Plants that pump oils, fuels, water and dilute cleaning acids need to shut a line when something fails upstream. They ask for a pneumatic butterfly valve of the wafer type, size DN80, that opens on plant air and shuts by itself when air or electricity is lost. Operators must see its position from the floor, whichever way the drive faces. Fitters must be able to change wearing parts with hand tools, and exchange valve or drive separately.

We expect to sell 6,000 a year. We machine, assemble and pressure-test in house. Foundries, forges, die casters, extruders, powder-metal, sheet-metal and welding shops, rubber and plastics moulders, spring makers and coaters are all within reach.

| Item | Target or limit |
|---|---|
| Pipe | DN80 PN10/16 flanges, M16 bolts on a 160 mm circle, 46 mm between faces (EN 558 series 20) |
| Medium | up to 10 bar; oils, fuels and air 5 to 150 °C, water to 80 °C |
| Plant air | 6 to 10 bar |
| Surroundings | 0 to 50 °C, sheltered outdoors |
| Valve-to-drive joint | ISO 5211 F05; the drives in our service stock have a 14 mm double-square socket |
| Solenoid valve | NAMUR pad, two G1/4 ports 24 mm apart |
| Switch box | VDI/VDE 3845, 80 × 30 mm, shaft 20 mm high |
| End positions | each adjustable by at least 3° either way |
| Height above pipe axis | at most 320 mm |
| Length of drive | at most 215 mm |
| Mass | at most 7 kg |
| Life | 500,000 cycles |

# The design

## What the valve has to resist

At 10 bar the shut disc carries π/4 × 80² × 1 MPa = 5,000 N, which the stem passes to the body. Turning the disc out of its rubber seat takes up to 20 Nm, an estimate still to be tested. The stored energy must overcome that with no air, and 6 bar must overcome both the seat and the stored energy. The drive train meets its worst case when 10 bar acts on a disc that has stuck.

## Keeping the medium off the iron

A rubber seat could be bonded into the body, but then a worn seat scraps the body. I choose a loose U-section liner that wraps a 33 mm rib, so it folds out by hand. It covers everything the medium could reach, so the body can be grey iron instead of stainless steel.

The rubber is FKM. NBR doesn't last at 150 °C, and EPDM swells in oil. The liner is 6.5 mm thick at the seat with an 80 mm bore. The disc is 81.3 mm across, so it squeezes the rubber by 0.65 mm, or 10%. The liner is 49 mm wide in a 46 mm body, so the pipe flanges squeeze each 8 mm lip by 1.5 mm and need no gaskets.

The disc is cast 316, for water and cleaning acid. Its rim is part of a sphere with edges rounded to 1.5 mm, so that it rides into the rubber without cutting it.

## One stem through the disc

The stem is 420 bar, bought hardened and tempered to 600 MPa proof stress. Its top square decides its size. At 65 Nm an 11 mm square sees 65,000 / (0.208 × 11³) = 235 MPa in shear. A 9 mm square would see 430 MPa and yield, at about 350. A 14 mm square would fit the stocked drives directly, but it needs a thicker stem, with a wider top bush and wider bores in the neck. I keep 11 mm and add a sintered reducer to the 14 mm socket.

The diameters fall from 16 to 14 to 12 mm toward the tip, so stem and bushes all enter from above and the bottom of the body stays closed. The disc's load on the lower bush is 2,500 N / (12 × 15 mm) = 14 MPa. If the liner leaks at the stem, pressure lifts the stem with about 200 N, and its shoulder meets a ring held by a circlip.

## Closing without air

Springs store the closing energy inside the drive. Each end has 57 mm of spring room with the valve shut and 38 mm with it open. One spring of the required rate, 61 mm outside with 6.5 mm wire, would fit at 34 mm solid, but reach about 1,140 MPa. Three nested springs share the load at about 870 MPa and stay 7 mm clear of solid. The middle one is wound left-hand so that the coils can't tangle. Shot peening helps their life.

Together they give 34.9 N/mm at each end. Preloaded by 36 mm, both ends give 2 × 1,255 N × 12 mm = 30 Nm shut, and 46 Nm open. With 15% lost to friction, 25.6 Nm reaches the seat.

## Two pistons on one pinion

Two opposed pistons with racks turn a 12-tooth, module 2 pinion; 18.85 mm of stroke gives 90°. A single piston of equal force needs a 106 mm bore, which makes the drive about 31 mm taller. It also doubles the load on the rack teeth and leaves the rack force unbalanced on the pinion's bearings.

The bore is set by 6 bar at the open end, where the springs are strongest. At 75 mm the pistons give 5,300 N against 3,825 N, so 1,475 N × 12 mm × 0.85 = 15 Nm remains. A 65 mm bore would leave under 2 Nm. At the seat, 6 bar leaves 28 Nm. On a stuck disc, 10 bar gives (8,836 − 2,511) N × 12 mm × 0.85 = 65 Nm. F05 is rated for 125 Nm.

## Setting both ends

A sintered cam on the pinion meets two M8 screws in the housing's side wall, one for each end position. Fully open at 10 bar, and without friction, the screw takes (8,836 − 3,825) N × 12 / 16 = 3,760 N. About 3,300 N of that goes to the upper pinion bearing, or 40 MPa, so this bearing is glass-filled polyamide while the lightly loaded bands are acetal. Screws in the end caps can limit the opening further.

With the valve shut, each rack ends 2 mm from the opposite piston. A further 4° uses 1.7 mm of that.

## Making the pieces at 6,000 a year

The body is sand cast, parted in the plane of its lugs, and all stem bores are cut in one clamping. The disc is investment cast, which forms its tapered web and round rim edges.

The housing is one aluminium extrusion, sawn, bored, honed and hard anodised; it has no casting pores to leak air. Beside the bore its wall is 4.4 mm, and 3.7 mm where the stop screws' spot faces cut into it, so 10 bar causes about 1 × 37.5 / 3.7 = 10 MPa. End caps and pistons are die cast, with draft and cored-out sections. The pinion is turned and hobbed from C45. Cam and reducer have one outline along their height, which suits pressing and sintering. Bands, bearing, thrust washers and indicator are injection moulded.

Metal screws, nuts and plain washers, circlips, rivets, O-rings, the shim ring and the PTFE-lined stem bushes are bought.

## Letting the springs down

The cap screws are M6 × 70, threaded all the way, and reach 62 mm into the housing. With the valve shut, the springs are free after the cap has backed out 36 mm. If the valve or the drive sticks open, the springs are compressed 18.85 mm further and the cap must back out 55 mm; 7 mm of screw is still in the housing then. A 50 mm screw would do for a shut valve, but on an open one it would let go with 13 mm of compression left, about 450 N.

## Order of assembly

Valve: press in the lower and upper bushes, fold in the liner, and insert the disc. Push the stem down with its O-rings, then fit the top bush, retaining ring, circlip and nameplate.

Drive: press in the upper bearing and place a thrust washer and the cam inside. Push the pinion up through them and fit the second washer, shim and circlip. Draw in both pistons together by turning the pinion. Add springs and caps, drawing the caps down crosswise, then the stops and the indicator.

Join both units shut over the reducer, with four M6 bolts from below. Set the stops by the disc, which takes up the play of the squares.

## Check against the brief

**Pipe and joints:** met. The ring is 126 mm across, inside the M16 bolts, and 46 mm between faces. The F05, NAMUR and switch-box faces are as given. The open disc is 67 mm wide where it enters the pipe, so thick-walled pipe must be checked.

**Medium:** pressure and temperature to be tested. At 10 bar the stem's 12 mm end bends at up to 2,500 N × 15.9 mm / 168 mm³ = 237 MPa, under its 600 MPa proof stress. How warm the drive's acetal and NBR parts get above a 150 °C line isn't known and must be measured before release. The buyer must name the cleaning acids: hydrochloric attacks 316, and acetic swells common FKM.

**Air, 6 to 10 bar:** to be tested, as the seat's 20 Nm is an estimate. By calculation 6 bar leaves 28 Nm there and 15 Nm at the open end.

**Shutting by itself:** to be tested. The reserve over the estimated 20 Nm is only 1.3; if the seat takes more than 25.6 Nm, its squeeze must be reduced. When electricity fails, the drive shuts only if the solenoid valve, which isn't in the model, springs back and vents it.

**Adjustment:** met, 4° either way for the 3° asked.

**Height:** met, 282 mm of 320. **Length:** met, 191 mm of 215, and 192 mm with the end screws backed out for 4° more opening. **Mass:** met, about 6.25 kg of 7.

**Surroundings:** to be tested; body and caps are powder coated and the housing is anodised.

**Position display:** not yet met from every side; reading distance to be tested. Four coloured flags can be swapped when the drive is mounted crosswise. Yellow means open from beside the pipe but shut from along it, so a display that reads alike from both has to be worked out. Under a switch box the drum comes off, so the box must show the position.

**Service:** not yet met for the liner, otherwise to be tested. Valve and drive part at four bolts, and the drive's seals come out with hand tools. To change the liner, the stem must be drawn out, and the pressed top bush with it; for that the stem still needs a puller thread or other grip. One caution: if the valve sticks open, the air must be vented and the springs let down at the caps before the drive comes off, or it snaps shut as it leaves the stem. The cap screws are long enough for this. The drive must carry this warning, which isn't in the model yet.

**Life:** to be tested. The weak spot is the last tooth of each rack, which carries 2,500 N at the open stop at 10 bar. It is estimated to be just under the casting alloy's fatigue limit, and regulating the air to 8 bar eases it. If it cracks in the life test, the rack needs a stronger last tooth, or the buyer must be asked to allow the regulator. The springs' swing from 570 to 870 MPa must also be checked against the fatigue strength of peened wire.

design.py (build123d, millimetres) builds the pieces and their assembly, and ends with product, the parts list, where each made piece names the folder of its shop programs. Its other words: bodies: what moves as one, the first standing still; joins: how the copies of a body hold; joints: a tree, each at 0 in the pose drawn; stops: copies that meet at the end of a range; couples: gears, screws, belts and cables; springs: their two ends; order: each copy with the way it comes from, and how far; show: about six seconds of the product at work; stands: false if it is held, hung or bolted down; mounted: what a wall, door or bench holds; yearly: how many are made in a year; spec: the ratings, loads, sizes and flows of such a product; turn: leaves its place by turning. Part 1 of 2:

FILE: design.py
"""Pneumatic wafer butterfly valve: rubber-lined DN80 body under a spring-return rack-and-pinion actuator."""
import math

from build123d import *


# Valve body, about the pipe's axis (y). Wafer valve DN80: EN 558 series 20, inside M16 bolts on a 160 circle
FACE_TO_FACE, RING_D, RING_DRAFT, SEAM = 46, 125, 3, 0.5
SEAT_D, RIB_W, RECESS_D = 93, 33, 116  # the liner's seat, the rib that it wraps and the recess for its lips
BOTTOM, TOP = 91, 155  # below and above the pipe's axis
LUG_T, LUG_OUTLINE = 11, [(34, 42), (50, 67, 5), (45, BOTTOM, 17)]
BOLT_CIRCLE, BOLT_ANGLE, SLOT_W, SLOT_RUN = 160, 22.5, 19.5, 3.5
NECK_W, NECK_D, BOSS_W, WAIST = 37, 28, 22, [(22, 50), (14, 74, 25)]
FLUTE_X, FLUTE_Y, FLUTE_Z = 8, 7.5, 116  # corners of the neck, hollowed for the mounting bolts
PLATE_W, PLATE_H, PLATE_R, PLATE_T, PLATE_Z, PAD_Y = 36, 31, 3.5, 0.8, 99, 15
RIVET_X, RIVET_HOLE, RIVET_DEPTH = 15.5, 2.5, 7  # ISO 15977 hole for a 2.4 rivet
CAST_STOCK, CAST_DRAFT = 2, 2
EDGE_BREAK = 0.4  # on the cut edges of body and housing that a hand meets
FLANGE_D, FLANGE_T, F05_CIRCLE, F05_HOLE, F05_RECESS, F05_DEPTH = 65, 10, 50, 7, 35, 3  # ISO 5211 F05
BOLT_SEAT, SEAT_CUTTER = 11.5, 6  # the milled seats of the mounting bolts begin this far from the neck's middle
SPIGOT_D, SPIGOT_H = F05_RECESS - 0.1, 2.5  # centres the actuator
TOP_SEAT, UPPER_SEAT, LOWER_SEAT, BUSH_L, BUSH_Z, TOP_BUSH_Z = 18, 16, 14, 15, 48, 135  # each bush is pressed from above onto a shoulder
NECK_BORE, PASSAGE_D, BLIND_D, BLIND_Z = 16.2, 14.2, 12.5, -68  # the bores under those shoulders
BUSH_LEAD, SEAL_MOUTH, TOP_MOUTH = 0.4, 17.3, 18.7  # lead-ins for the bushes and the stem's O-rings
CLIP_BORE, CLIP_FLOOR, CLIP_GROOVE, CLIP_SLOT = 24, 151, 25.2, 1.3  # DIN 472 24 x 1.2
RING_HOLE, RING_OUTER, RING_T = 14.3, 23.6, 1.5  # retaining ring

# Liner, disc and stem
BORE_D, LINER_W, LIP_D, MOUTH_D = 80, 49, 113, 91
DISC_D, WEB_T, RIM_T, HUB_D, HUB_END_D, HUB_Z = 81.3, 8, 4.5, 20, 26, 39.6
RIM_R = 1.5  # the rim's polished edges
HUB_SQUEEZE, STEM_SQUEEZE = 0.8, 0.4
STEM_D, JOURNAL_D, TIP_D = 16, 14, 12
RUN, SLIP, TIGHT = 0.04, 0.14, 0.04  # play of a journal, play of a sintered square, interference of a bush
DRIVE, DRIVE_Z, HUB_BORE = 12, -14, 14.1  # the square that drives the disc, from DRIVE_Z down
STEM_END, STEM_STEP = -64, BUSH_Z + BUSH_L + 0.5
SQUARE, SQUARE_H, SQUARE_L = 11, 15, 12  # ISO 5211 stem square: flats, height over the flange, length
STEM_GROOVES = [(13, 121.6, 124.3), (13, 128.6, 131.3)]  # grooves: root diameter, from, to

# Actuator housing, about the middle of its bore (y)
LENGTH, HEIGHT, TOP_W, SIDE_X, SIDE_R = 138, 100, 63, 43.3, 50
CYLINDER_D, LEAD_L, LEAD_ANGLE = 75, 2.5, 20  # the bore, and its lead-in for the piston seals
LEDGE_X, LEDGE_TOP, LEDGE_BOTTOM, LEDGE_FOOT = 53, 2, -43, 40.5
SCREW_X, SCREW_Z = 26.5, 43.5
SCREW_L, SCREW_TAP = 70, 64  # even with the valve stuck open, 6 threads still hold when the springs are free; opposite holes end 3 mm apart
PORT_Z, PORT_PITCH, PORT_D, PORT_TAP, PORT_DRILL, PORT_DEPTH = -20, 24, 13.16, 12.5, 11.8, 14.6  # NAMUR pad, G1/4
PAD_HOLES = [(-12, 16), (0, 16), (0, -16), (12, -16)]  # NAMUR pad, M5: two for the valve's screws, two for its coding pin
TOP_HOLES = (30, 80)  # VDI/VDE 3845 accessory face, M5
M5_TAP, F05_TAP = 8, 10.5  # thread depths
CHANNEL, CHANNEL_D, LINK_D, LINK_ANGLE, INLET_D = 30, 4, 3, 31, 5  # air ways
STOP_Y, STOP_Z, STOP_SEAT, STOP_SPOT = 16, 31, 34.5, 17
STOP_L, END_STOP_L = 45, 30  # lengths of the stop screws
FOOT_BORE, HEAD_BORE, SLEEVE_D, SLEEVE_L = 34, 16.4, 20, 7  # the pinion's seats
HEAD_LEAD, HEAD_LEAD_ANGLE = 1.7, 15  # ISO 3601-2 lead-in for the pinion's upper O-ring, wider at its mouth than the ring
GATE_FLAT = 0.6  # on the upper bearing, keeps the gate's vestige off its seat
THRUST_SPOT, THRUST_DEPTH, CAM_ROOM = 25, 0.5, 43  # seats of the thrust washers, and the recess that the cam turns in
SEAL_SEAT, SIDE_SEAT_D, END_SEAT_D = 1.5, 11, 9  # the stop screws' O-rings overfill these seats, which presses them to the threads' roots
LABEL_T = 0.2
LABELS = {"Maker label": (36, 19, -47, 29), "Rating label": (45, 15.5, 46, 41)}  # width, height, y, z

# End cap, from its joint face outward (z)
CAP_T, CAP_SEAT, CAP_H, DOME_D, CROWN_D, CAP_WALL = 9, 8, 22, 81, 65, 3.5
NUT_RECESS, NUT_FLOOR = 19, 13.5
CAVITY_D, BOSS_END = 72, 4
SEAL_R, LOBE_R, SEAL_CORD, SEAL_W, SEAL_DEPTH, AIR_WAY = 39.7, 3.8, 2, 2.5, 1.55, 3

# Gearing and pistons
MODULE, TEETH, SHIFT, BACKLASH, PRESSURE_ANGLE, GEAR_W, RACK_W = 2, 12, 0.3, 0.12, 20, 28, 27
PITCH_R = MODULE * TEETH / 2
RACK_LINE = PITCH_R + SHIFT * MODULE
ROOT_R, TIP_R = RACK_LINE - 1.25 * MODULE, RACK_LINE + MODULE
STROKE = PITCH_R * math.pi / 2
PISTON_Y, PISTON_D, HEAD_L, SKIRT_D, PISTON_L, PISTON_WALL, RACK_L = 26.5, 74.4, 15, 70, 28, 4, 51  # the rack ends on a whole tooth, which bears at the open stop
BOSS_L, STOP_PAD, BOSS_CORE, BOSS_ROOT = 20, 5.5, 14, 1.5  # the boss that meets the end stop: length, web, core and root radius
RACK_RIB, RACK_ROOT = 2.5, 3  # the rib behind the teeth, and the radius where the rack meets the head
CORE_X, CORE_L, CORE_W = 25.5, 15, 9.3  # the rack's cores, one on each side of the rib
RACK_GAPS = [-PISTON_Y - k * math.pi * MODULE for k in range(-1, 5)]
PISTON_CORD, PISTON_GROOVE = 3.5, (68.9, 2, 6.6)  # the ring is stretched 1.3% onto its groove and squeezed 13%
GUIDE_GROOVE, PAD_GROOVE, PAD_W, PEG_D, PEG_L = (71.8, 8.5, 13.5), (71, -39, -23), 20, 3, 2
BAND_PLAY = 0.2  # of the acetal rings and pads in their bores

# Three nested springs at each end. Piston and cap centre them by a cup, a step and a boss
CUP_D, STEP_D, STEP_H, BOSS_D = 63, 36.6, 1.5, 27
SPRINGS = {"Outer spring": (61, 5.6, 3.5, 0), "Middle spring": (47, 4.5, 4.75, 0), "Inner spring": (35.5, 3.4, 6.25, STEP_H)}  # outside, wire, active coils, height of its seats
PRELOAD = 36  # 30 N m with the valve shut, 46 N m open
SPRING_Y = (PISTON_Y + PISTON_WALL, LENGTH / 2 + CAP_H - CAP_WALL)

# Pinion and stop cam
PINION_FOOT, FOOT_TOP, FOOT_D, COLLAR_TOP, COLLAR_D, WAIST_D, SHAFT_D = -47, -31, 33.6, -28, 25, 20, 16
FOOT_SEAL, FOOT_GUIDE = (30.8, -45.8, -43.1), (31, -41.9, -37.4)
HEAD_SEAL, PINION_CLIP = (13.2, 46.2, 48.9), (15.2, 51.5, 52.6)  # DIN 471 16 x 1
SOCKET, SOCKET_DEPTH = 14, 13  # ISO 5211 F05 double square
RELIEF_D, RELIEF_W, PILOT_DEPTH = 19.6, 2.5, 17  # the broach runs out into this undercut, and its chips fall free
PINION_TOP, FLATS, FLATS_L, TOP_SLOT, PINION_TAP = HEIGHT / 2 + 20, 12, 10, 4, 14  # VDI/VDE 3845 shaft end
CAM_Z, CAM_TOP, CAM_HUB, CAM_R, CAM_FACE = 25.2, 36.2, 26, 20.5, 6
CAM_SQUARE, WASHER_HOLE, WASHER_D, WASHER_T = 17.5, 18, 24, 1  # the pinion's upper O-ring, 17.2 across, passes both holes freely

# Indicator
DRUM_D, DRUM_H, DRUM_WALL, DRUM_TOP, DRUM_EDGE = 39.5, 21, 3.6, 1.5, 2
FLAG_W, FLAG_T, FLAG_TAB = 8, 2.2, 13.5
BARB, BARB_W, BARB_H, FLAG_LEG = 0.8, 4, 2, 12  # the barb is on a leg that springs clear of the dovetail
DOME_SCREW = (20, 5.5, 14)  # head diameter, head height

VALVE_Z = BOTTOM + 0.5
ACTUATOR_Z = VALVE_Z + TOP + HEIGHT / 2
UP, DOWN = (Align.CENTER, Align.CENTER, Align.MIN), (Align.CENTER, Align.CENTER, Align.MAX)
F05 = [(F05_CIRCLE / 2 * math.cos(math.radians(a)), F05_CIRCLE / 2 * math.sin(math.radians(a))) for a in (45, 135, 225, 315)]
CAP_SCREWS = [(i * SCREW_X, j * SCREW_Z) for i, j in ((-1, -1), (1, -1), (1, 1), (-1, 1))]


def tan(degrees):
    return math.tan(math.radians(degrees))


def outline(points):
    """A closed face through (u, v) or (u, v, corner radius)."""
    with BuildSketch() as sketch:
        Polygon(*[p[:2] for p in points], align=None)
        for u, v, radius in (p for p in points if len(p) == 3):
            fillet(sketch.vertices().sort_by_distance((u, v))[0], radius)
    return sketch.sketch


def turned(points):
    """The (r, z) outline revolved about z."""
    with BuildPart() as part:
        with BuildSketch(Plane.XZ):
            add(outline(points))
        revolve(axis=Axis.Z)
    return part.part


def tube(inner, outer, z0, z1):
    return turned([(inner / 2, z0), (outer / 2, z0), (outer / 2, z1), (inner / 2, z1)])


def drilled(d, depth):
    """A hole from z = 0 down, with the drill's point."""
    return turned([(0, 0), (d / 2, 0), (d / 2, -depth), (0, -depth - d / 2 / tan(59))])


def tapped(d, pitch, depth):
    """A blind thread from z = 0 down, with its tap drill and countersink."""
    core, end = (d - pitch) / 2, depth + 2 * pitch
    return turned([(0, 0), (d / 2 + 0.25, 0), (d / 2, -0.25), (d / 2, -depth), (core, -depth), (core, -end), (0, -end - core / tan(59))])


def squared(flats, corners):
    """A square whose corners are cut by a circle."""
    with BuildSketch() as sketch:
        Rectangle(flats, flats)
        Circle(corners / 2, mode=Mode.INTERSECT)
    return sketch.sketch


def star(flats=SOCKET, corner=0.6):
    """A double square."""
    with BuildSketch() as sketch:
        RectangleRounded(flats, flats, corner)
        RectangleRounded(flats, flats, corner, rotation=45)
    return sketch.sketch


def both_sides(points):
    return [*points, *[(-p[0], *p[1:]) for p in reversed(points)]]


# ---- Valve ----

def blend(builder, part, radius):
    """Adds part to what is being built, and rounds the seam between them."""
    before = builder.part
    add(part)
    fillet([e for e in new_edges(before, part, combined=builder.part) if e.center().Y < -0.01], radius)


def body_casting():
    """Parted in the plane of the lugs; stock on the pipe faces and the top flange."""
    half, flange_z = FACE_TO_FACE / 2 + CAST_STOCK, TOP - FLANGE_T - 1
    with BuildPart() as neck:
        with BuildSketch(Plane.XZ):
            add(outline(both_sides([*WAIST, (NECK_W / 2, PLATE_Z - PLATE_H / 2 + 2, 8), (NECK_W / 2, TOP)])))
        extrude(amount=NECK_D / 2, taper=CAST_DRAFT)
        fillet(neck.edges().group_by(Axis.Y)[0].filter_by(Axis.X, reverse=True), 1.5)
    with BuildPart() as flutes:
        with BuildSketch(Plane.XZ.offset(PAD_Y + 1)):
            with Locations(*[(side * (FLUTE_X + 15), FLUTE_Z + 30) for side in (-1, 1)]):
                RectangleRounded(30, 60, 9)
        extrude(amount=PAD_Y + 1 - FLUTE_Y, dir=(0, 1, 0), taper=CAST_DRAFT)
        fillet(flutes.edges().group_by(Axis.Y)[-1], 6)
    with BuildPart() as lugs:
        with BuildSketch(Plane.XZ):
            add(outline(both_sides(LUG_OUTLINE)))
        extrude(amount=LUG_T / 2, taper=3 * CAST_DRAFT)
        fillet(lugs.edges().group_by(Axis.Y)[0].sort_by(Axis.Z)[1:], 2)
    with BuildPart() as boss:
        with BuildSketch(Plane.XZ):
            with Locations((0, -BOTTOM - 0.5)):
                RectangleRounded(BOSS_W, 40, 2.5, align=(Align.CENTER, Align.MIN))
        extrude(amount=PAD_Y, taper=CAST_DRAFT)
        fillet(boss.edges().group_by(Axis.Y)[0], 1.5)
    with BuildPart() as flange:
        with BuildSketch(Plane.XZ):
            with Locations((0, flange_z)):
                Rectangle(2 * FLANGE_D, TOP + SPIGOT_H + CAST_STOCK + 0.5 - flange_z, align=(Align.CENTER, Align.MIN))
        extrude(amount=FLANGE_D / 2 + 1, taper=1)
        Cylinder(FLANGE_D / 2, 2 * TOP, align=UP, mode=Mode.INTERSECT)
    with BuildPart() as body:
        add(turned([(0, 0), (RING_D / 2, 0), (RING_D / 2 - half * tan(RING_DRAFT), half), (0, half)]), rotation=(90, 0, 0))
        blend(body, neck.part, 5)
        blend(body, lugs.part, 2)
        blend(body, lugs.part.mirror(Plane.XY), 3)
        blend(body, boss.part, 2)
        add(turned([(SEAT_D / 2, 0), (RING_D / 2 + SEAM, 0), (RING_D / 2 - SEAM, 1.5), (SEAT_D / 2, 1.5)]), rotation=(90, 0, 0))  # parting seam
        with BuildSketch(Plane.XZ.offset(NECK_D / 2 - 3)):
            with Locations((0, PLATE_Z)):
                RectangleRounded(PLATE_W, PLATE_H + 1, 3)
        extrude(amount=PAD_Y - NECK_D / 2 + 3, taper=CAST_DRAFT)  # nameplate pad
        add(flutes.part, mode=Mode.SUBTRACT)
        blend(body, flange.part, 1.5)
        with BuildSketch(Plane.XZ.offset(LUG_T / 2 + 2)):
            for angle in (90 - BOLT_ANGLE, 90 + BOLT_ANGLE):
                with PolarLocations((BOLT_CIRCLE + SLOT_RUN) / 2, 2, angle):
                    SlotCenterToCenter(SLOT_RUN, SLOT_W + (LUG_T + 4) * tan(4 * CAST_DRAFT))
        extrude(amount=LUG_T / 2 + 2, dir=(0, 1, 0), taper=4 * CAST_DRAFT, mode=Mode.SUBTRACT)
        mirror(about=Plane.XZ)
    return body.part


def stem_bores():
    """From the top down: diameter and floor."""
    return [(TOP_SEAT, TOP_BUSH_Z), (NECK_BORE, BUSH_Z + BUSH_L + BUSH_LEAD), (UPPER_SEAT, BUSH_Z), (PASSAGE_D, BUSH_LEAD - BUSH_Z), (LOWER_SEAT, -BUSH_Z - BUSH_L), (BLIND_D, BLIND_Z)]


def face_rim():
    """Radius at which the ring's draft meets a pipe face."""
    return RING_D / 2 - FACE_TO_FACE / 2 * tan(RING_DRAFT)


def make_body():
    face, rib, seat_z, rim = FACE_TO_FACE / 2, RIB_W / 2, TOP - FLANGE_T, face_rim()
    with BuildPart() as body:
        add(body_casting())
        side = [(SEAT_D / 2, rib - 1), (SEAT_D / 2 + 1, rib), (RECESS_D / 2, rib), (RECESS_D / 2, face), (rim - EDGE_BREAK, face), (rim + 1, face - EDGE_BREAK - 1), (rim + 1, 2 * face), (0, 2 * face)]
        add(turned([*side, *[(r, -y) for r, y in reversed(side)]]), rotation=(90, 0, 0), mode=Mode.SUBTRACT)
        add(turned([(0, CLIP_FLOOR), (CLIP_BORE / 2, CLIP_FLOOR), (CLIP_BORE / 2, TOP + SPIGOT_H), (SPIGOT_D / 2, TOP + SPIGOT_H), (SPIGOT_D / 2, TOP),
                    (FLANGE_D, TOP), (FLANGE_D, TOP + 10), (0, TOP + 10)]), mode=Mode.SUBTRACT)
        for z, way in ((TOP, 1), (seat_z, -1)):  # the flange's rim is broken above and below
            root = z - way * EDGE_BREAK
            add(turned([(FLANGE_D / 2 + 1, root - way), (FLANGE_D / 2 + 1, root + 2 * way), (FLANGE_D / 2 - 2, root + 2 * way)]), mode=Mode.SUBTRACT)
        for d, floor in stem_bores():
            with Locations((0, 0, floor)):
                Cylinder(d / 2, TOP - floor, align=UP, mode=Mode.SUBTRACT)
        for d, mouth, z, angle in ((TOP_SEAT, TOP_MOUTH, CLIP_FLOOR, 30), (NECK_BORE, SEAL_MOUTH, TOP_BUSH_Z, 30), (UPPER_SEAT, NECK_BORE, BUSH_Z + BUSH_L + BUSH_LEAD, 15), (LOWER_SEAT, PASSAGE_D, BUSH_LEAD - BUSH_Z, 15)):
            with Locations((0, 0, z)):
                Cone(d / 2, mouth / 2, (mouth - d) / 2 / tan(angle), align=DOWN, mode=Mode.SUBTRACT)
        add(tube(STEM_D, CLIP_GROOVE, CLIP_FLOOR + RING_T + 0.1, CLIP_FLOOR + RING_T + 0.1 + CLIP_SLOT), mode=Mode.SUBTRACT)
        with Locations(*[(x, y, TOP) for x, y in F05]):
            Cylinder(F05_HOLE / 2, FLANGE_T + 2, align=DOWN, mode=Mode.SUBTRACT)
        for plane in (Plane.XZ, Plane.XZ.rotated((0, 0, 180))):
            with BuildSketch(plane.offset(BOLT_SEAT)) as seats:
                with Locations(*[(side * (BOLT_SEAT + 15), seat_z - SEAT_CUTTER / 2) for side in (-1, 1)]):
                    SlotCenterToCenter(30, SEAT_CUTTER)
            extrude(amount=FLANGE_D / 2, mode=Mode.SUBTRACT)
            extrude(seats.sketch, amount=-SEAT_CUTTER / 3, taper=45, mode=Mode.SUBTRACT)  # each seat runs out in a bevel
        with Locations(Plane.XZ.offset(PAD_Y)):
            with Locations((-RIVET_X, PLATE_Z), (RIVET_X, PLATE_Z)):
                add(drilled(RIVET_HOLE, RIVET_DEPTH), mode=Mode.SUBTRACT)
    return body.part


def make_liner():
    """About z; the stem passes along y."""
    bore, mouth, face, rib, flat = BORE_D / 2, MOUTH_D / 2, LINER_W / 2, RIB_W / 2, HUB_Z - HUB_SQUEEZE
    side = [(SEAT_D / 2, rib - 1), (SEAT_D / 2 + 1, rib), (LIP_D / 2, rib), (LIP_D / 2, face, 3), (mouth + 2, face, 2), (mouth + 1.5, face - 2.2), (mouth - 0.5, face - 2.2, 1.5), (bore, 7, 20)]
    with BuildPart() as liner:
        add(turned([*side, *[(p[0], -p[1], *p[2:]) for p in reversed(side)]]))
        with BuildPart() as seats:  # flats for the disc's hub
            with Locations((0, flat, 0)):
                Cone(HUB_END_D / 2 + 0.5, HUB_END_D / 2 + 6, 5.5, rotation=(-90, 0, 0), align=UP)
            mirror(about=Plane.XZ)
            Cylinder(SEAT_D / 2 - 1, RIB_W + 8, mode=Mode.INTERSECT)
        Cylinder((JOURNAL_D - STEM_SQUEEZE) / 2, SEAT_D, rotation=(-90, 0, 0), align=UP, mode=Mode.SUBTRACT)
        Cylinder((TIP_D - STEM_SQUEEZE) / 2, SEAT_D, rotation=(90, 0, 0), align=UP, mode=Mode.SUBTRACT)
    return liner.part


def disc_casting(stock=0, edge=RIM_R):
    """A web that thins toward its rim, on a hub that flares at both ends; the rim is part of a sphere, and its edges are round."""
    r, end, hub, flare = DISC_D / 2 + 1, DISC_D / 2 + 2, HUB_D / 2, HUB_END_D / 2
    with BuildPart() as disc:
        with BuildSketch():
            add(outline(both_sides([(hub / 2, -WEB_T / 2), (r, -RIM_T / 2), (r, RIM_T / 2), (hub / 2, WEB_T / 2)])))
        extrude(amount=end, both=True)
        web = disc.part
        column = turned([(0, -end), (flare, -end), (flare, 5 - HUB_Z, 8), (hub, 15 - HUB_Z, 20), (hub, HUB_Z - 15, 20), (flare, HUB_Z - 5, 8), (flare, end), (0, end)])
        add(column)
        fillet(new_edges(web, column, combined=disc.part).filter_by(lambda e: abs(e.center().Z) < end - 0.1), 4)
        Sphere(DISC_D / 2 + stock, mode=Mode.INTERSECT)
        fillet(disc.faces().filter_by(GeomType.SPHERE).edges().filter_by(lambda e: abs(e.center().Y) > 1), edge)
    return disc.part


def make_disc():
    with BuildPart() as disc:
        add(disc_casting())
        Box(2 * DISC_D, 2 * DISC_D, 2 * HUB_Z, mode=Mode.INTERSECT)
        with Locations((0, 0, DRIVE_Z)):
            Cylinder(HUB_BORE / 2, DISC_D, align=UP, mode=Mode.SUBTRACT)
        with BuildSketch():
            add(squared(DRIVE + 2 * RUN, HUB_BORE))  # drive square
        extrude(amount=DISC_D, both=True, mode=Mode.SUBTRACT)
    return disc.part


def stem_profile():
    """(r, z) from the tip up."""
    tip, journal, land, top = (TIP_D - RUN) / 2, (JOURNAL_D - RUN) / 2, STEM_D / 2, STEM_D / 2 - RUN
    return [(tip - 0.6, STEM_END), (tip, STEM_END + 1.5), (tip, 1 - HUB_Z), (journal, 3 - HUB_Z), (journal, STEM_STEP), (land - 0.3, STEM_STEP), (land, STEM_STEP + 0.3),
            (land, TOP_BUSH_Z - 2), (top, TOP_BUSH_Z - 1), (top, CLIP_FLOOR - 0.4), (top - 0.2, CLIP_FLOOR), (journal, CLIP_FLOOR), (journal, TOP + SQUARE_H - 0.8), (journal - 0.8, TOP + SQUARE_H)]


def make_stem():
    with BuildPart() as stem:
        add(turned([(0, STEM_END), *stem_profile(), (0, TOP + SQUARE_H)]))
        for root, z0, z1 in STEM_GROOVES:
            add(tube(root, 2 * STEM_D, z0, z1), mode=Mode.SUBTRACT)
        for flats, z0, z1 in ((DRIVE, -HUB_Z, DRIVE_Z), (SQUARE - RUN, TOP + SQUARE_H - SQUARE_L, TOP + SQUARE_H)):
            with BuildSketch(Plane.XY.offset(z0)):
                Circle(STEM_D)
                Rectangle(flats, flats, mode=Mode.SUBTRACT)
            extrude(amount=z1 - z0, mode=Mode.SUBTRACT)
    return stem.part


def make_retaining_ring():
    return tube(RING_HOLE, RING_OUTER, 0, RING_T)


def make_nameplate():
    with BuildPart() as plate:
        with BuildSketch():
            RectangleRounded(PLATE_W, PLATE_H, PLATE_R)
            with Locations((-RIVET_X, 0), (RIVET_X, 0)):
                Circle(RIVET_HOLE / 2 + 0.05, mode=Mode.SUBTRACT)
        extrude(amount=PLATE_T)
    return plate.part


def make_reducer():
    with BuildPart() as reducer:
        with BuildSketch():
            add(star(SOCKET - SLIP, 1.2))
            add(squared(SQUARE - RUN + SLIP, JOURNAL_D + 0.2), mode=Mode.SUBTRACT)
        extrude(amount=SQUARE_L - 0.5)
    return reducer.part


# ---- Actuator ----

def side_x(z):
    """Where the housing's sloping side lies at height z."""
    return SIDE_X - (SIDE_X - TOP_W / 2) * abs(z) / (HEIGHT / 2)


def housing_section():
    top, groove = HEIGHT / 2, HEIGHT / 2 - 7
    return outline([(TOP_W / 2, -top, 0.6), (LEDGE_FOOT, LEDGE_BOTTOM, 1), (LEDGE_X, LEDGE_BOTTOM, 1), (LEDGE_X, LEDGE_TOP, 1), (side_x(3), 3, 1), (TOP_W / 2, top, 0.6), (-TOP_W / 2, top, 0.6),
                    (-side_x(groove + 1.2), groove + 1.2), (1.2 - side_x(groove), groove, 0.6), (-side_x(groove - 1.2), groove - 1.2), (-SIDE_X, 0, SIDE_R), (-TOP_W / 2, -top, 0.6)])


def link_hole():
    """Start and way of the drilling from port B down to the channel."""
    way = Vector(-1, 0, -tan(LINK_ANGLE)).normalized()
    return Vector(CHANNEL, PORT_PITCH / 2, -CHANNEL) - way * 12, way


def make_housing():
    top, end, bore = HEIGHT / 2, LENGTH / 2, CYLINDER_D / 2
    mouth, ceiling, shoulder = bore + LEAD_L * tan(LEAD_ANGLE), bore - THRUST_DEPTH, bore + SLEEVE_L
    with BuildPart() as housing:
        with BuildSketch(Plane.XZ):
            add(housing_section())
            with Locations((CHANNEL, -CHANNEL)):
                Circle(CHANNEL_D / 2, mode=Mode.SUBTRACT)
        extrude(amount=end, both=True)
        chamfer([edge for face in housing.faces().filter_by(Axis.Y) for edge in face.outer_wire().edges()], EDGE_BREAK)
        add(turned([(0, -end), (mouth, -end), (bore, LEAD_L - end), (bore, end - LEAD_L), (mouth, end), (0, end)]), rotation=(90, 0, 0), mode=Mode.SUBTRACT)
        add(turned([(0, -top), (F05_RECESS / 2, -top), (F05_RECESS / 2, F05_DEPTH - top), (FOOT_BORE / 2, F05_DEPTH - top + 0.87), (FOOT_BORE / 2, 0), (CAM_ROOM / 2, 0), (CAM_ROOM / 2, ceiling),
                    (THRUST_SPOT / 2, ceiling), (THRUST_SPOT / 2, bore), (SLEEVE_D / 2, bore), (SLEEVE_D / 2, shoulder), (HEAD_BORE / 2 + HEAD_LEAD * tan(HEAD_LEAD_ANGLE), shoulder),
                    (HEAD_BORE / 2, shoulder + HEAD_LEAD), (HEAD_BORE / 2, top - THRUST_DEPTH), (THRUST_SPOT / 2, top - THRUST_DEPTH), (THRUST_SPOT / 2, top), (0, top)]), mode=Mode.SUBTRACT)
        with Locations(Plane.XZ.offset(end), Plane.XZ.offset(-end).reverse()):
            with Locations(*CAP_SCREWS):
                add(tapped(6, 1, SCREW_TAP), mode=Mode.SUBTRACT)
        with Locations((0, 0, top)):
            with GridLocations(*TOP_HOLES, 2, 2):
                add(tapped(5, 0.8, M5_TAP), mode=Mode.SUBTRACT)
        with Locations(Plane.XY.offset(-top).reverse()):
            with Locations(*F05):
                add(tapped(6, 1, F05_TAP), mode=Mode.SUBTRACT)
        with Locations(Plane.YZ.offset(LEDGE_X).shift_origin((LEDGE_X, 0, PORT_Z))):
            with Locations(*PAD_HOLES):
                add(tapped(5, 0.8, M5_TAP), mode=Mode.SUBTRACT)
            with Locations((-PORT_PITCH / 2, 0), (PORT_PITCH / 2, 0)):
                add([drilled(PORT_DRILL, PORT_DEPTH), turned([(0, 0), (PORT_D / 2 + 0.25, 0), (PORT_D / 2, -0.25), (PORT_D / 2, -PORT_TAP), (0, -PORT_TAP)])], mode=Mode.SUBTRACT)
            with Locations((-PORT_PITCH / 2, 0)):
                add(drilled(INLET_D, 25), mode=Mode.SUBTRACT)
        start, way = link_hole()
        with Locations(Plane(start, z_dir=-way)):
            add(drilled(LINK_D, 12), mode=Mode.SUBTRACT)
        with Locations(*[Plane((-STOP_SEAT, y, STOP_Z), z_dir=(-1, 0, 0)) for y in (-STOP_Y, STOP_Y)]):
            add(turned([(0, 8), (STOP_SPOT / 2, 8), (STOP_SPOT / 2, 0), (SIDE_SEAT_D / 2, 0), (SIDE_SEAT_D / 2, -SEAL_SEAT), (4, -SEAL_SEAT), (4, -24), (0, -24)]), mode=Mode.SUBTRACT)
    return housing.part


def make_label(name):
    with BuildPart() as label:
        with BuildSketch():
            RectangleRounded(*LABELS[name][:2], 1)
        extrude(amount=LABEL_T)
    return label.part


def seal_path():
    """The cap seal runs round the bore and the air channel, on either hand."""
    lobe, reach = Vector(CHANNEL, -CHANNEL), CHANNEL * math.sqrt(2)
    lean = math.degrees(math.acos((SEAL_R - LOBE_R) / reach))
    upper, lower = (Vector(1, 0).rotate(Axis.Z, a) for a in (lean - 45, -lean - 45))
    with BuildLine() as path:
        RadiusArc((0, SEAL_R), upper * SEAL_R, SEAL_R)
        Line(upper * SEAL_R, lobe + upper * LOBE_R)
        RadiusArc(lobe + upper * LOBE_R, lobe + lower * LOBE_R, LOBE_R)
        Line(lobe + lower * LOBE_R, lower * SEAL_R)
        RadiusArc(lower * SEAL_R, (0, -SEAL_R), SEAL_R)
        mirror(about=Plane.YZ)
    return path.wire()


def cap_casting(stock=0):
    floor, slope = CAP_H - CAP_WALL, (DOME_D - CROWN_D) / 2 / (CAP_H - CAP_T)
    with BuildPart() as cap:
        with BuildSketch(Plane.XY.offset(-stock)):
            add(outline(both_sides([(TOP_W / 2, -HEIGHT / 2, 1.2), (SIDE_X, 0, SIDE_R), (TOP_W / 2, HEIGHT / 2, 1.2)])))
        extrude(amount=CAP_T + stock, taper=1.5)
        fillet(cap.edges().group_by(Axis.Z)[-1], 0.7)
        with BuildSketch(Plane.XY.offset(CAP_SEAT)):  # seats for the screw heads
            with Locations(*[(x + math.copysign(5, x), y + math.copysign(5, y)) for x, y in CAP_SCREWS]):
                RectangleRounded(22, 22, 6)
        extrude(amount=CAP_T, mode=Mode.SUBTRACT)
        add(turned([(NUT_RECESS / 2, CAP_T - 1), (DOME_D / 2 + 0.45, CAP_T - 1), (DOME_D / 2 + 0.45, CAP_T), (DOME_D / 2, CAP_T, 0.75), (CROWN_D / 2, CAP_H, 2), (0, CAP_H), (0, CAP_T - 1)]))
        add(turned([(0, NUT_FLOOR), (NUT_RECESS / 2 - 0.5, NUT_FLOOR, 0.8), (NUT_RECESS / 2, CAP_H), (0, CAP_H)]), mode=Mode.SUBTRACT)
        fillet(cap.edges().filter_by(GeomType.CIRCLE).group_by(Axis.Z)[-1].sort_by(SortBy.RADIUS)[0], 1)
        add(turned([(0, BOSS_END + 1.5), (1.8, BOSS_END + 1.5, 0.8), (2.25, NUT_FLOOR), (0, NUT_FLOOR)]), mode=Mode.SUBTRACT)  # cored for the stop screw
        cup, step, boss, web = CUP_D / 2, STEP_D / 2, BOSS_D / 2, NUT_FLOOR - CAP_WALL
        add(turned([(0, -1), (CAVITY_D / 2 + 0.5, -1), (CAVITY_D / 2, floor - (CAVITY_D / 2 - cup) / slope, 3), (cup, floor, 0.8), (step, floor, 0.6), (step - 0.2, floor - STEP_H, 0.3),
                    (boss, floor - STEP_H, 0.8), (boss - 0.5, web, 2), (6.8, web, 1), (6.5, BOSS_END, 1), (0, BOSS_END)]), mode=Mode.SUBTRACT)  # spring room
    return cap.part


def make_cap():
    with BuildPart() as cap:
        add(cap_casting())
        with Locations(*CAP_SCREWS):
            Cylinder(3.3, CAP_H, align=UP, mode=Mode.SUBTRACT)
        add(turned([(0, 0), (3, 0), (3, NUT_FLOOR - SEAL_SEAT), (END_SEAT_D / 2, NUT_FLOOR - SEAL_SEAT), (END_SEAT_D / 2, NUT_FLOOR), (0, NUT_FLOOR)]), mode=Mode.SUBTRACT)
        with BuildSketch():  # seal groove
            add(Face(seal_path().offset_2d(SEAL_W / 2), [seal_path().offset_2d(-SEAL_W / 2)]))
        extrude(amount=SEAL_DEPTH, mode=Mode.SUBTRACT)
        with BuildSketch():  # air ways from the channel
            for side in (-1, 1):
                SlotCenterPoint((side * (CHANNEL - 4), 4 - CHANNEL), (side * CHANNEL, -CHANNEL), LINK_D)
        extrude(amount=AIR_WAY, mode=Mode.SUBTRACT)
    return cap.part


def make_cap_seal():
    with BuildPart() as seal:
        with BuildSketch(Plane.YZ):
            with Locations((SEAL_R, 0)):
                Circle(SEAL_CORD / 2)
        sweep(path=seal_path())
    return seal.part


def piston_casting():
    """A cup for the springs from z = 0 up, box rack down its -x side; stock on the skirt and all that runs in the bore."""
    r, face, step = PISTON_D / 2 + 0.4, RACK_LINE - MODULE - 0.2, PISTON_WALL + STEP_H
    with BuildPart() as rack:
        with BuildSketch():
            with Locations((-face, 0)):
                RectangleRounded(40, RACK_W + 1, 1.5, align=(Align.MAX, Align.CENTER))
        extrude(amount=RACK_L, dir=(0, 0, -1), taper=0.6)
        root = rack.edges().group_by(Axis.Z)[-1]
        Cylinder(PISTON_D, PISTON_WALL, align=UP)  # the head's face, which the rack blends into
        fillet(root, RACK_ROOT)
        Cone(r + 0.4, r - 0.1, RACK_L, rotation=(180, 0, 0), align=UP, mode=Mode.INTERSECT)
        with BuildSketch(Plane.XY.offset(-RACK_L)):
            with Locations((-CORE_X, 0)), GridLocations(0, CORE_W + RACK_RIB, 1, 2):
                RectangleRounded(CORE_L, CORE_W, 2)
        extrude(amount=RACK_L - 0.5, taper=0.7, mode=Mode.SUBTRACT)
        fillet(rack.edges(Select.LAST).group_by(Axis.Z)[-1], 1)
    with BuildPart() as piston:
        add(turned([(0, 0), (r + 0.4, 0), (r, HEAD_L + 0.4), (SKIRT_D / 2 + 0.7, HEAD_L + 0.4, 0.8), (SKIRT_D / 2 + 0.4, PISTON_L), (CUP_D / 2 + 0.8, PISTON_L), (CUP_D / 2, PISTON_WALL, 0.8),
                    (STEP_D / 2, PISTON_WALL, 0.6), (STEP_D / 2 - 0.2, step, 0.3), (BOSS_D / 2 - 0.3, step, BOSS_ROOT), (BOSS_D / 2 - 0.9, BOSS_L, 1.5), (0, BOSS_L)]))
        add(rack.part)
        add(turned([(0, 0), (BOSS_CORE / 2, 0), (BOSS_CORE / 2 - 0.7, BOSS_L - STOP_PAD, 1.5), (0, BOSS_L - STOP_PAD)]), mode=Mode.SUBTRACT)
    return piston.part


def make_piston():
    with BuildPart() as piston:
        add(piston_casting())
        for root, z0, z1 in ((PISTON_D, -RACK_L, HEAD_L), (SKIRT_D, HEAD_L, PISTON_L), PISTON_GROOVE, GUIDE_GROOVE, PAD_GROOVE):
            add(tube(root, 2 * PISTON_D, z0, z1), mode=Mode.SUBTRACT)
        with BuildSketch(Plane.XZ):
            half = math.pi * MODULE / 4 + BACKLASH / 4
            gap = [(x - RACK_LINE, half + x * tan(PRESSURE_ANGLE)) for x in (1.25 * MODULE, -1.25 * MODULE)]
            with Locations(*[(0, z) for z in RACK_GAPS]):
                Polygon(*gap, *[(x, -z) for x, z in reversed(gap)], align=None)
        extrude(amount=RACK_W, both=True, mode=Mode.SUBTRACT)
        with Locations(Plane((-PAD_GROOVE[0] / 2, 0, middle(PAD_GROOVE)), z_dir=(-1, 0, 0))):
            add(drilled(PEG_D, PEG_L + 0.5), mode=Mode.SUBTRACT)
    return piston.part


def split_ring(groove, bore):
    """An acetal band that is sprung into its groove and runs in the bore."""
    root, z0, z1 = groove
    with BuildPart() as ring:
        add(tube(root, bore - BAND_PLAY, z0 + 0.1, z1 - 0.1))
        Box(bore, 1.5, 4 * bore, align=(Align.MIN, Align.CENTER, Align.CENTER), mode=Mode.SUBTRACT)
    return ring.part


def make_guide_ring():
    return split_ring(GUIDE_GROOVE, CYLINDER_D)


def make_lower_bearing():
    return split_ring(FOOT_GUIDE, FOOT_BORE)


def make_upper_bearing():
    """Its mouth leads the pinion's O-ring in; the press fit closes its bore by 0.1."""
    inner, outer, length = SHAFT_D / 2 + 0.14, SLEEVE_D / 2 + 0.04, SLEEVE_L - 0.1
    with BuildPart() as bearing:
        add(turned([(inner + 0.65, 0), (outer, 0), (outer, length - 0.6), (outer - 0.2, length), (inner, length), (inner, 1.8)]))
        split(bisect_by=Plane.YZ.offset(GATE_FLAT - outer))
    return bearing.part


def make_thrust_washer():
    return tube(WASHER_HOLE, WASHER_D, 0, WASHER_T)


def make_rack_pad():
    root, z0, z1 = PAD_GROOVE
    with BuildPart() as pad:
        add(tube(root, CYLINDER_D - BAND_PLAY, z0 + 0.1, z1 - 0.1))
        Box(CYLINDER_D, PAD_W, 4 * RACK_L, align=(Align.MAX, Align.CENTER, Align.CENTER), mode=Mode.INTERSECT)
        with Locations((PEG_L - root / 2, 0, middle(PAD_GROOVE))):
            Cylinder(PEG_D / 2 - 0.1, PEG_L + 0.5, rotation=(0, 90, 0), align=DOWN)
    return pad.part


def spring_ends(name):
    """Its seats on piston and cap, with the valve shut."""
    seat = SPRINGS[name][3]
    return SPRING_Y[0] + seat, SPRING_Y[1] - seat


def make_spring(name):
    (outer, wire, *_), (start, end) = SPRINGS[name], spring_ends(name)
    return tube(outer - 2 * wire, outer, 0, end - start)


def gear_section():
    alpha = math.radians(PRESSURE_ANGLE)
    base, involute = PITCH_R * math.cos(alpha), lambda a: math.tan(a) - a
    half = (math.pi * MODULE / 2 + 2 * SHIFT * MODULE * math.tan(alpha) - BACKLASH / 2) / (2 * PITCH_R) + involute(alpha)
    flank = [Vector(r, 0).rotate(Axis.Z, math.degrees(half - involute(math.acos(base / r)))) for r in (base + (TIP_R - base) * (k / 6) ** 1.5 for k in range(7))]
    with BuildSketch() as tooth:
        with BuildLine():
            Spline(*flank)
            Polyline((0, 0), flank[0])
            RadiusArc(flank[-1], (TIP_R, 0), TIP_R)
            mirror(about=Plane.XZ)
        make_face()
    with BuildSketch() as gear:
        Circle(ROOT_R)
        with PolarLocations(0, TEETH):
            add(tooth.sketch)
    return gear.sketch


def pinion_profile():
    """(r, z) from the foot up, as turned."""
    foot, waist, shaft, gear = FOOT_D / 2, WAIST_D / 2, (SHAFT_D - RUN) / 2, GEAR_W / 2
    return [(foot - 0.4, PINION_FOOT), (foot, PINION_FOOT + 0.4), (foot, FOOT_TOP - 1), (foot - 1, FOOT_TOP), (COLLAR_D / 2, FOOT_TOP), (COLLAR_D / 2, COLLAR_TOP), (waist, COLLAR_TOP),
            (waist, -gear), (TIP_R, -gear), (TIP_R, gear), (waist, gear), (waist, CAM_TOP - 0.5), (shaft, CAM_TOP - 0.5), (shaft, PINION_TOP - 0.5), (shaft - 0.5, PINION_TOP)]


def make_pinion():
    with BuildPart() as pinion:
        add(turned([(0, PINION_FOOT), *[p for p in pinion_profile() if p[0] != TIP_R], (0, PINION_TOP)]))
        with BuildSketch():
            add(gear_section())
        extrude(amount=GEAR_W / 2, both=True)
        for root, z0, z1 in (FOOT_SEAL, FOOT_GUIDE, HEAD_SEAL, PINION_CLIP):
            add(tube(root, 2 * FOOT_D, z0, z1), mode=Mode.SUBTRACT)
        for size, z0, z1 in (((CAM_SQUARE, CAM_SQUARE), CAM_Z, CAM_TOP), ((FLATS, FOOT_D), PINION_TOP - FLATS_L, PINION_TOP)):
            with BuildSketch(Plane.XY.offset(z0)):
                Circle(FOOT_D)
                Rectangle(*size, mode=Mode.SUBTRACT)
            extrude(amount=z1 - z0, mode=Mode.SUBTRACT)
        with Locations((0, 0, PINION_TOP)):
            Box(FOOT_D, TOP_SLOT, TOP_SLOT, align=DOWN, mode=Mode.SUBTRACT)
            add(tapped(6, 1, PINION_TAP), mode=Mode.SUBTRACT)
        with BuildSketch(Plane.XY.offset(PINION_FOOT)):
            add(star())
        extrude(amount=SOCKET_DEPTH, mode=Mode.SUBTRACT)
        with Locations((0, 0, PINION_FOOT)):
            Cylinder(SOCKET / 2, PILOT_DEPTH, align=UP, mode=Mode.SUBTRACT)
        with Locations((0, 0, PINION_FOOT + SOCKET_DEPTH)):
            Cylinder(RELIEF_D / 2, RELIEF_W, align=UP, mode=Mode.SUBTRACT)
    return pinion.part


def cam_section():
    """One flank meets the shut stop, the other, a quarter turn on, the open stop."""
    with BuildSketch() as sketch:
        Circle(CAM_R)
        with Locations((-CAM_FACE, CAM_FACE)):
            Rectangle(2 * CAM_R, 2 * CAM_R, align=(Align.MIN, Align.MAX), mode=Mode.INTERSECT)
        Circle(CAM_HUB / 2)
        fillet(sketch.vertices().filter_by(lambda v: v.X < 0 or v.Y > 0).filter_by(lambda v: abs(v.X + CAM_FACE) * abs(v.Y - CAM_FACE) < 1e-6), 0.5)
    return sketch.sketch


def make_cam():
    with BuildPart() as cam:
        with BuildSketch():
            add(cam_section())
            add(squared(CAM_SQUARE + SLIP, WAIST_D + 0.2), mode=Mode.SUBTRACT)
        extrude(amount=CAM_TOP - CAM_Z)
    return cam.part


def drum():
    return turned([(0, 0), (DRUM_D / 2, 0), (DRUM_D / 2 - DRUM_H * tan(1), DRUM_H, DRUM_EDGE), (0, DRUM_H)])


def flag_slot(play=0):
    """A tapered dovetail down the drum's +x side, and a recess in its top."""
    back, half = DRUM_D / 2 - FLAG_T, FLAG_W / 2 - play
    with BuildPart() as slot:
        with BuildSketch():
            Polygon((back, -half - 0.8), (back + 3, 0.7 - half), (back + 3, half - 0.7), (back, half + 0.8), align=None)
        extrude(amount=DRUM_H, taper=-0.7)
        with BuildSketch(Plane.YZ.offset(back + 1)):
            with Locations((0, DRUM_H)):
                Rectangle(2 * half, 2.4)
        extrude(amount=back + 1 - FLAG_TAB, dir=(-1, 0, 0), taper=1)
    return slot.part


def make_indicator():
    under, wall = DRUM_H - DRUM_TOP, DRUM_D / 2 - DRUM_WALL
    with BuildPart() as indicator:
        add(drum())
        add(turned([(0, 0), (wall, 0), (wall - 0.7, under - 0.8, 1), (10, under - 0.8, 0.5), (9.8, under - FLATS_L + 1), (0, under - FLATS_L + 1)]), mode=Mode.SUBTRACT)
        with BuildSketch(Plane.XY.offset(under - FLATS_L + 1)):  # socket for the pinion's flats
            Circle(SHAFT_D / 2 + 0.2)
            Rectangle(FLATS + 0.3, DRUM_D, mode=Mode.INTERSECT)
        extrude(amount=FLATS_L - 1, taper=0.6, mode=Mode.SUBTRACT)
        Cylinder(3.2, 3 * DRUM_H, mode=Mode.SUBTRACT)
        with PolarLocations(0, 4):
            add(flag_slot(), mode=Mode.SUBTRACT)
        with PolarLocations(wall, 4):  # notches for the flags' barbs
            Box(DRUM_WALL, BARB_W + 0.6, BARB_H + 0.1, align=UP, mode=Mode.SUBTRACT)
    return indicator.part


def make_flag():
    back, leg = DRUM_D / 2 - FLAG_T, FLAG_W / 2 - 0.3
    with BuildPart() as flag:
        add(flag_slot(0.1))
        with BuildSketch(Plane.YZ.offset(back)):  # the leg, and ramps that lead the dovetail in
            Polygon((leg, 0), (leg + 2, 0), (leg + 2, FLAG_LEG + 2), (leg, FLAG_LEG - 3), align=None)
            mirror(about=Plane.YZ)
        extrude(amount=4, both=True, mode=Mode.SUBTRACT)
        with BuildSketch(Plane.XZ):
            add(outline([(back + 1, 0), (back, 0), (back - BARB, BARB_H - 0.4), (back - BARB, BARB_H), (back + 1, BARB_H)]))
        extrude(amount=BARB_W / 2, both=True)
        add(drum(), mode=Mode.INTERSECT)
    return flag.part


def make_indicator_screw():
    head, high, length = DOME_SCREW
    with BuildPart() as screw:
        with BuildSketch(Plane.XZ):
            with BuildLine():
                Polyline((0, high), (0, -1), (1, -1), (1.2, -length), (2.5, -length), (3, 0.5 - length), (3, 0), (head / 2, 0), (head / 2, 0.8))
                TangentArc((0, high), (head / 2, 0.8), tangent=(1, 0))
            make_face()
        revolve(axis=Axis.Z)
        add(turned([(4.3, 0), (4.5, 2.4), (7.6, 0.9), (7.8, 0)]), mode=Mode.SUBTRACT)  # cored from below
        for angle in (0, 90):  # cross recess
            with BuildSketch(Plane.XZ.rotated((0, 0, angle))):
                Polygon((-5, high), (-1.2, high - 3.5), (1.2, high - 3.5), (5, high), align=None)
            extrude(amount=0.7, both=True, mode=Mode.SUBTRACT)
    return screw.part


# ---- Bought parts ----

def hexagon(flats, height):
    with BuildPart() as part:
        with BuildSketch():
            RegularPolygon(flats / 2, 6, major_radius=False)
        extrude(amount=height)
        r, c = flats / 2, flats * 0.1
        add(turned([(0, 0), (r, 0), (r + c, 0.8 * c), (r + c, height - 0.8 * c), (r, height), (0, height)]), mode=Mode.INTERSECT)
    return part.part


def shank(d, length):
    return turned([(0, 0), (d / 2, 0), (d / 2, 0.6 - length), (d / 2 - 0.6, -length), (0, -length)])


def make_socket_screw(d, length, key, head=None):
    """ISO 4762 with a head of that diameter, else ISO 4026."""
    with BuildPart() as screw:
        add(shank(d, length))
        if head:
            add(turned([(0, 0), (head / 2, 0), (head / 2, d, 0.6), (0, d)]))
        with BuildSketch(Plane.XY.offset(d if head else 0)):
            RegularPolygon(key / 2, 6, major_radius=False)
        extrude(amount=-0.55 * d, mode=Mode.SUBTRACT)
    return screw.part


def make_bolt():
    return hexagon(10, 4) + shank(6, 20)


def make_nut(d, flats, height):
    return hexagon(flats, height) - Cylinder(d / 2, 3 * height)


def make_o_ring(bore, cord):
    return Torus((bore + cord) / 2, cord / 2)


def make_rivet():
    """As set, with its shank swollen into the hole."""
    return turned([(0.78, 1), (1.5, 0.85), (2.5, 0.35), (2.5, 0), (RIVET_HOLE / 2 + 0.01, 0), (RIVET_HOLE / 2 + 0.01, -6), (0, -6), (0, -0.5), (0.78, -0.5)])


def make_shaft_circlip():
    inner = PINION_CLIP[0] / 2
    with BuildPart() as ring:
        with BuildSketch():
            with Locations((0, 0.44)):
                Circle(inner + 1.76)
            with Locations((0, -inner - 1)):
                Rectangle(10.1, 6)
            Circle(inner + 3.7, mode=Mode.INTERSECT)
            Circle(inner, mode=Mode.SUBTRACT)
            Rectangle(3.3, 30, align=(Align.CENTER, Align.MAX), mode=Mode.SUBTRACT)
            with Locations((-3.35, -9), (3.35, -9)):
                Circle(0.85, mode=Mode.SUBTRACT)
        extrude(amount=1)
    return ring.part


def make_bore_circlip():
    outer = CLIP_GROOVE / 2
    with BuildPart() as ring:
        with BuildSketch():
            Circle(outer + 3)
            with Locations((0, -0.52)):
                Circle(outer - 2.08, mode=Mode.SUBTRACT)
            with Locations((-4.6, -9.1), (4.6, -9.1)):
                Circle(2.1)
                Circle(1, mode=Mode.SUBTRACT)
            Circle(outer, mode=Mode.INTERSECT)
            Rectangle(5.2, 30, align=(Align.CENTER, Align.MAX), mode=Mode.SUBTRACT)
        extrude(amount=1.2)
    return ring.part


def middle(groove):
    return (groove[1] + groove[2]) / 2

if __name__ == "__main__":
    valve, actuator = Pos(0, 0, VALVE_Z), Pos(0, 0, ACTUATOR_Z)
    ends = [actuator * Rot(0, 0, turn) * Rot(90, 0, 0) for turn in (0, 180)]  # z points out of the front, then the rear end
    caps, pistons = [end * Pos(0, 0, LENGTH / 2) for end in ends], [end * Pos(0, 0, PISTON_Y) for end in ends]
    stops = [actuator * Pos(-STOP_SEAT, y, STOP_Z) * Rot(0, -90, 0) for y in (-STOP_Y, STOP_Y)]
    plate, dial = valve * Pos(0, -PAD_Y, PLATE_Z) * Rot(90, 0, 0), actuator * Pos(0, 0, PINION_TOP + DRUM_TOP - DRUM_H)
    bolts = [valve * Pos(x, y, TOP - FLANGE_T) * Rot(180, 0, 0) for x, y in F05]
    lean = math.degrees(math.atan2(SIDE_X - TOP_W / 2, HEIGHT / 2))
    labels = {name: actuator * Pos(side_x(z), y, z) * Rot(0, -lean, 0) * Plane.YZ.location * make_label(name) for name, (_, _, y, z) in LABELS.items()}
    cap, cap_seal, piston, guide, pad, flag = make_cap(), make_cap_seal(), make_piston(), make_guide_ring(), make_rack_pad(), make_flag()
    springs = {name: [end * Pos(0, 0, spring_ends(name)[0]) * make_spring(name) for end in ends] for name in SPRINGS}
    cap_screw, washer, thrust = make_socket_screw(6, SCREW_L, 5, 10), tube(6.4, 12, 0, 1.6), make_thrust_washer()
    assembly = Compound(children=[
        valve * make_body(),  # Body-1
        valve * Rot(90, 0, 0) * make_liner(),  # Liner-1
        valve * make_disc(),  # Disc-1
        valve * make_stem(),  # Stem-1
        valve * Pos(0, 0, TOP_BUSH_Z) * tube(STEM_D, TOP_SEAT + TIGHT, 0, BUSH_L),  # Top bush-1
        valve * Pos(0, 0, BUSH_Z) * tube(JOURNAL_D, UPPER_SEAT + TIGHT, 0, BUSH_L),  # Upper bush-1
        valve * Pos(0, 0, -BUSH_Z - BUSH_L) * tube(TIP_D, LOWER_SEAT + TIGHT, 0, BUSH_L),  # Lower bush-1
        *[valve * Pos(0, 0, middle(groove)) * make_o_ring(13, 2) for groove in STEM_GROOVES],  # Stem O-ring
        valve * Pos(0, 0, CLIP_FLOOR) * make_retaining_ring(),  # Retaining ring-1
        valve * Pos(0, 0, CLIP_FLOOR + RING_T + 0.1) * make_bore_circlip(),  # Stem circlip-1
        plate * make_nameplate(),  # Nameplate-1
        *[plate * Pos(x, 0, PLATE_T) * make_rivet() for x in (-RIVET_X, RIVET_X)],  # Rivet
        valve * Pos(0, 0, TOP + SQUARE_H - SQUARE_L) * make_reducer(),  # Reducer-1
        *[place * washer for place in bolts],  # Mounting washer
        *[place * Pos(0, 0, 1.6) * make_bolt() for place in bolts],  # Mounting bolt
        actuator * make_housing(),  # Housing-1
        labels["Maker label"],  # Maker label-1
        labels["Rating label"],  # Rating label-1
        actuator * make_pinion(),  # Pinion-1
        actuator * Pos(0, 0, CAM_Z) * make_cam(),  # Stop cam-1
        actuator * make_lower_bearing(),  # Lower bearing-1
        actuator * Pos(0, 0, CYLINDER_D / 2 + 0.1) * Rot(0, 0, 90) * make_upper_bearing(),  # Upper bearing-1
        actuator * Pos(0, 0, middle(FOOT_SEAL)) * make_o_ring(31, 2),  # Lower O-ring-1
        actuator * Pos(0, 0, middle(HEAD_SEAL)) * make_o_ring(13, 2),  # Upper O-ring-1
        *[actuator * Pos(0, 0, z) * thrust for z in (CAM_TOP, HEIGHT / 2 - THRUST_DEPTH)],  # Thrust washer
        actuator * Pos(0, 0, HEIGHT / 2 - THRUST_DEPTH + WASHER_T) * tube(16.05, 22, 0, 1),  # Shim ring-1
        actuator * Pos(0, 0, PINION_CLIP[1]) * make_shaft_circlip(),  # Pinion circlip-1
        *[place * piston for place in pistons],  # Piston
        *[place * Pos(0, 0, middle(PISTON_GROOVE)) * make_o_ring(PISTON_GROOVE[0] - 0.2, PISTON_CORD) for place in pistons],  # Piston O-ring
        *[place * guide for place in pistons],  # Guide ring
        *[place * pad for place in pistons],  # Rack pad
        *[spring for spring in springs["Outer spring"]],  # Outer spring
        *[spring for spring in springs["Middle spring"]],  # Middle spring
        *[spring for spring in springs["Inner spring"]],  # Inner spring
        *[place * cap for place in caps],  # End cap
        *[place * Pos(0, 0, SEAL_DEPTH - SEAL_CORD / 2) * cap_seal for place in caps],  # Cap seal
        *[place * Pos(x, y, CAP_SEAT) * cap_screw for place in caps for x, y in CAP_SCREWS],  # Cap screw
        *[place * Pos(0, 0, BOSS_L + STROKE + END_STOP_L) * make_socket_screw(6, END_STOP_L, 3) for place in pistons],  # End stop screw
        *[place * Pos(0, 0, NUT_FLOOR - SEAL_SEAT / 2) * make_o_ring(4.5, 2) for place in caps],  # End stop O-ring
        *[place * Pos(0, 0, NUT_FLOOR) * washer for place in caps],  # End stop washer
        *[place * Pos(0, 0, NUT_FLOOR + 1.6) * Rot(0, 0, 30) * make_nut(6, 10, 5.2) for place in caps],  # End stop nut
        *[place * Pos(0, 0, CAM_FACE + STOP_L - STOP_SEAT) * make_socket_screw(8, STOP_L, 4) for place in stops],  # Side stop screw
        *[place * Pos(0, 0, -SEAL_SEAT / 2) * make_o_ring(7, 2) for place in stops],  # Side stop O-ring
        *[place * tube(8.4, 16, 0, 1.6) for place in stops],  # Side stop washer
        *[place * Pos(0, 0, 1.6) * make_nut(8, 13, 6.8) for place in stops],  # Side stop nut
        dial * make_indicator(),  # Indicator-1
        *[dial * Rot(0, 0, turn) * flag for turn in (90, 270)],  # Yellow flag
        *[dial * Rot(0, 0, turn) * flag for turn in (0, 180)],  # Black flag
        dial * Pos(0, 0, DRUM_H) * make_indicator_screw(),  # Indicator screw-1
    ])


def made(folder, material, finish, **more):
    return {"folder": folder, "material": material, "finish": finish, **more}


def bought(name, material="stainless steel 304", finish="stainless", **more):
    return {"bought": name, "material": material, "finish": finish, **more}


def o_ring(size, compound="NBR"):
    return bought(f"ORING {size}", f"rubber {compound}", "black rubber")


def thread(d, pitch, start, end, male=False):
    return {"male": male, "d": d, "pitch": pitch, "from": start, "to": end}


def copies(name, first, last):
    return [f"{name}-{n}" for n in range(first, last + 1)]


def put(names, way, travel, **more):
    return {"put": names.split(", ") if isinstance(names, str) else names, "from": way, "travel": travel, **more}


def end_steps(n, out):
    """Springs, cap and end stop of one end."""
    return [put([f"{name}-{n}" for name in SPRINGS], out, 60),
            {"group": f"cap {n}", "steps": [{"put": [f"End cap-{n}"]}, put(f"Cap seal-{n}", [0, -out[1], 0], 10)]}, put(f"@cap {n}", out, 40),
            put(copies("Cap screw", 4 * n - 3, 4 * n), out, SCREW_L + 10), *[put(f"End stop {part}-{n}", out, 40) for part in ("screw", "O-ring", "washer", "nut")]]


ABOVE, BELOW, FRONT, REAR, BACK = [0, 0, 1], [0, 0, -1], [0, -1, 0], [0, 1, 0], [-1, 0, 0]
PORTS = [[LEDGE_X, side * PORT_PITCH / 2, ACTUATOR_Z + PORT_Z] for side in (-1, 1)]  # A opens the valve, B vents the springs' rooms
ENDS = ((1, "front", FRONT), (2, "rear", REAR))
RATE = 2 * sum(81500 * wire**4 / (8 * (outer - wire) ** 3 * coils) for outer, wire, coils, _ in SPRINGS.values())  # N/mm, both ends
AIR = 2 * 0.1 * math.pi * CYLINDER_D**2 / 4  # N a bar, both pistons
EFFICIENCY = 0.85  # of seals, pads and teeth
product = {
    "name": "Pneumatic wafer butterfly valve, spring closed",
    "yearly": 6000,
    "pieces": {
        "Body": made("body", "cast iron", "#0f5fc4 paint"),
        "Liner": made("liner", "rubber FKM", "black rubber"),
        "Disc": made("disc", "stainless steel 316", "matt stainless"),
        "Stem": made("stem", "stainless steel 420", "stainless"),  # bar as sold, hardened and tempered (QT800); the liner keeps it dry
        "Retaining ring": made("retaining_ring", "stainless steel 316", "stainless"),
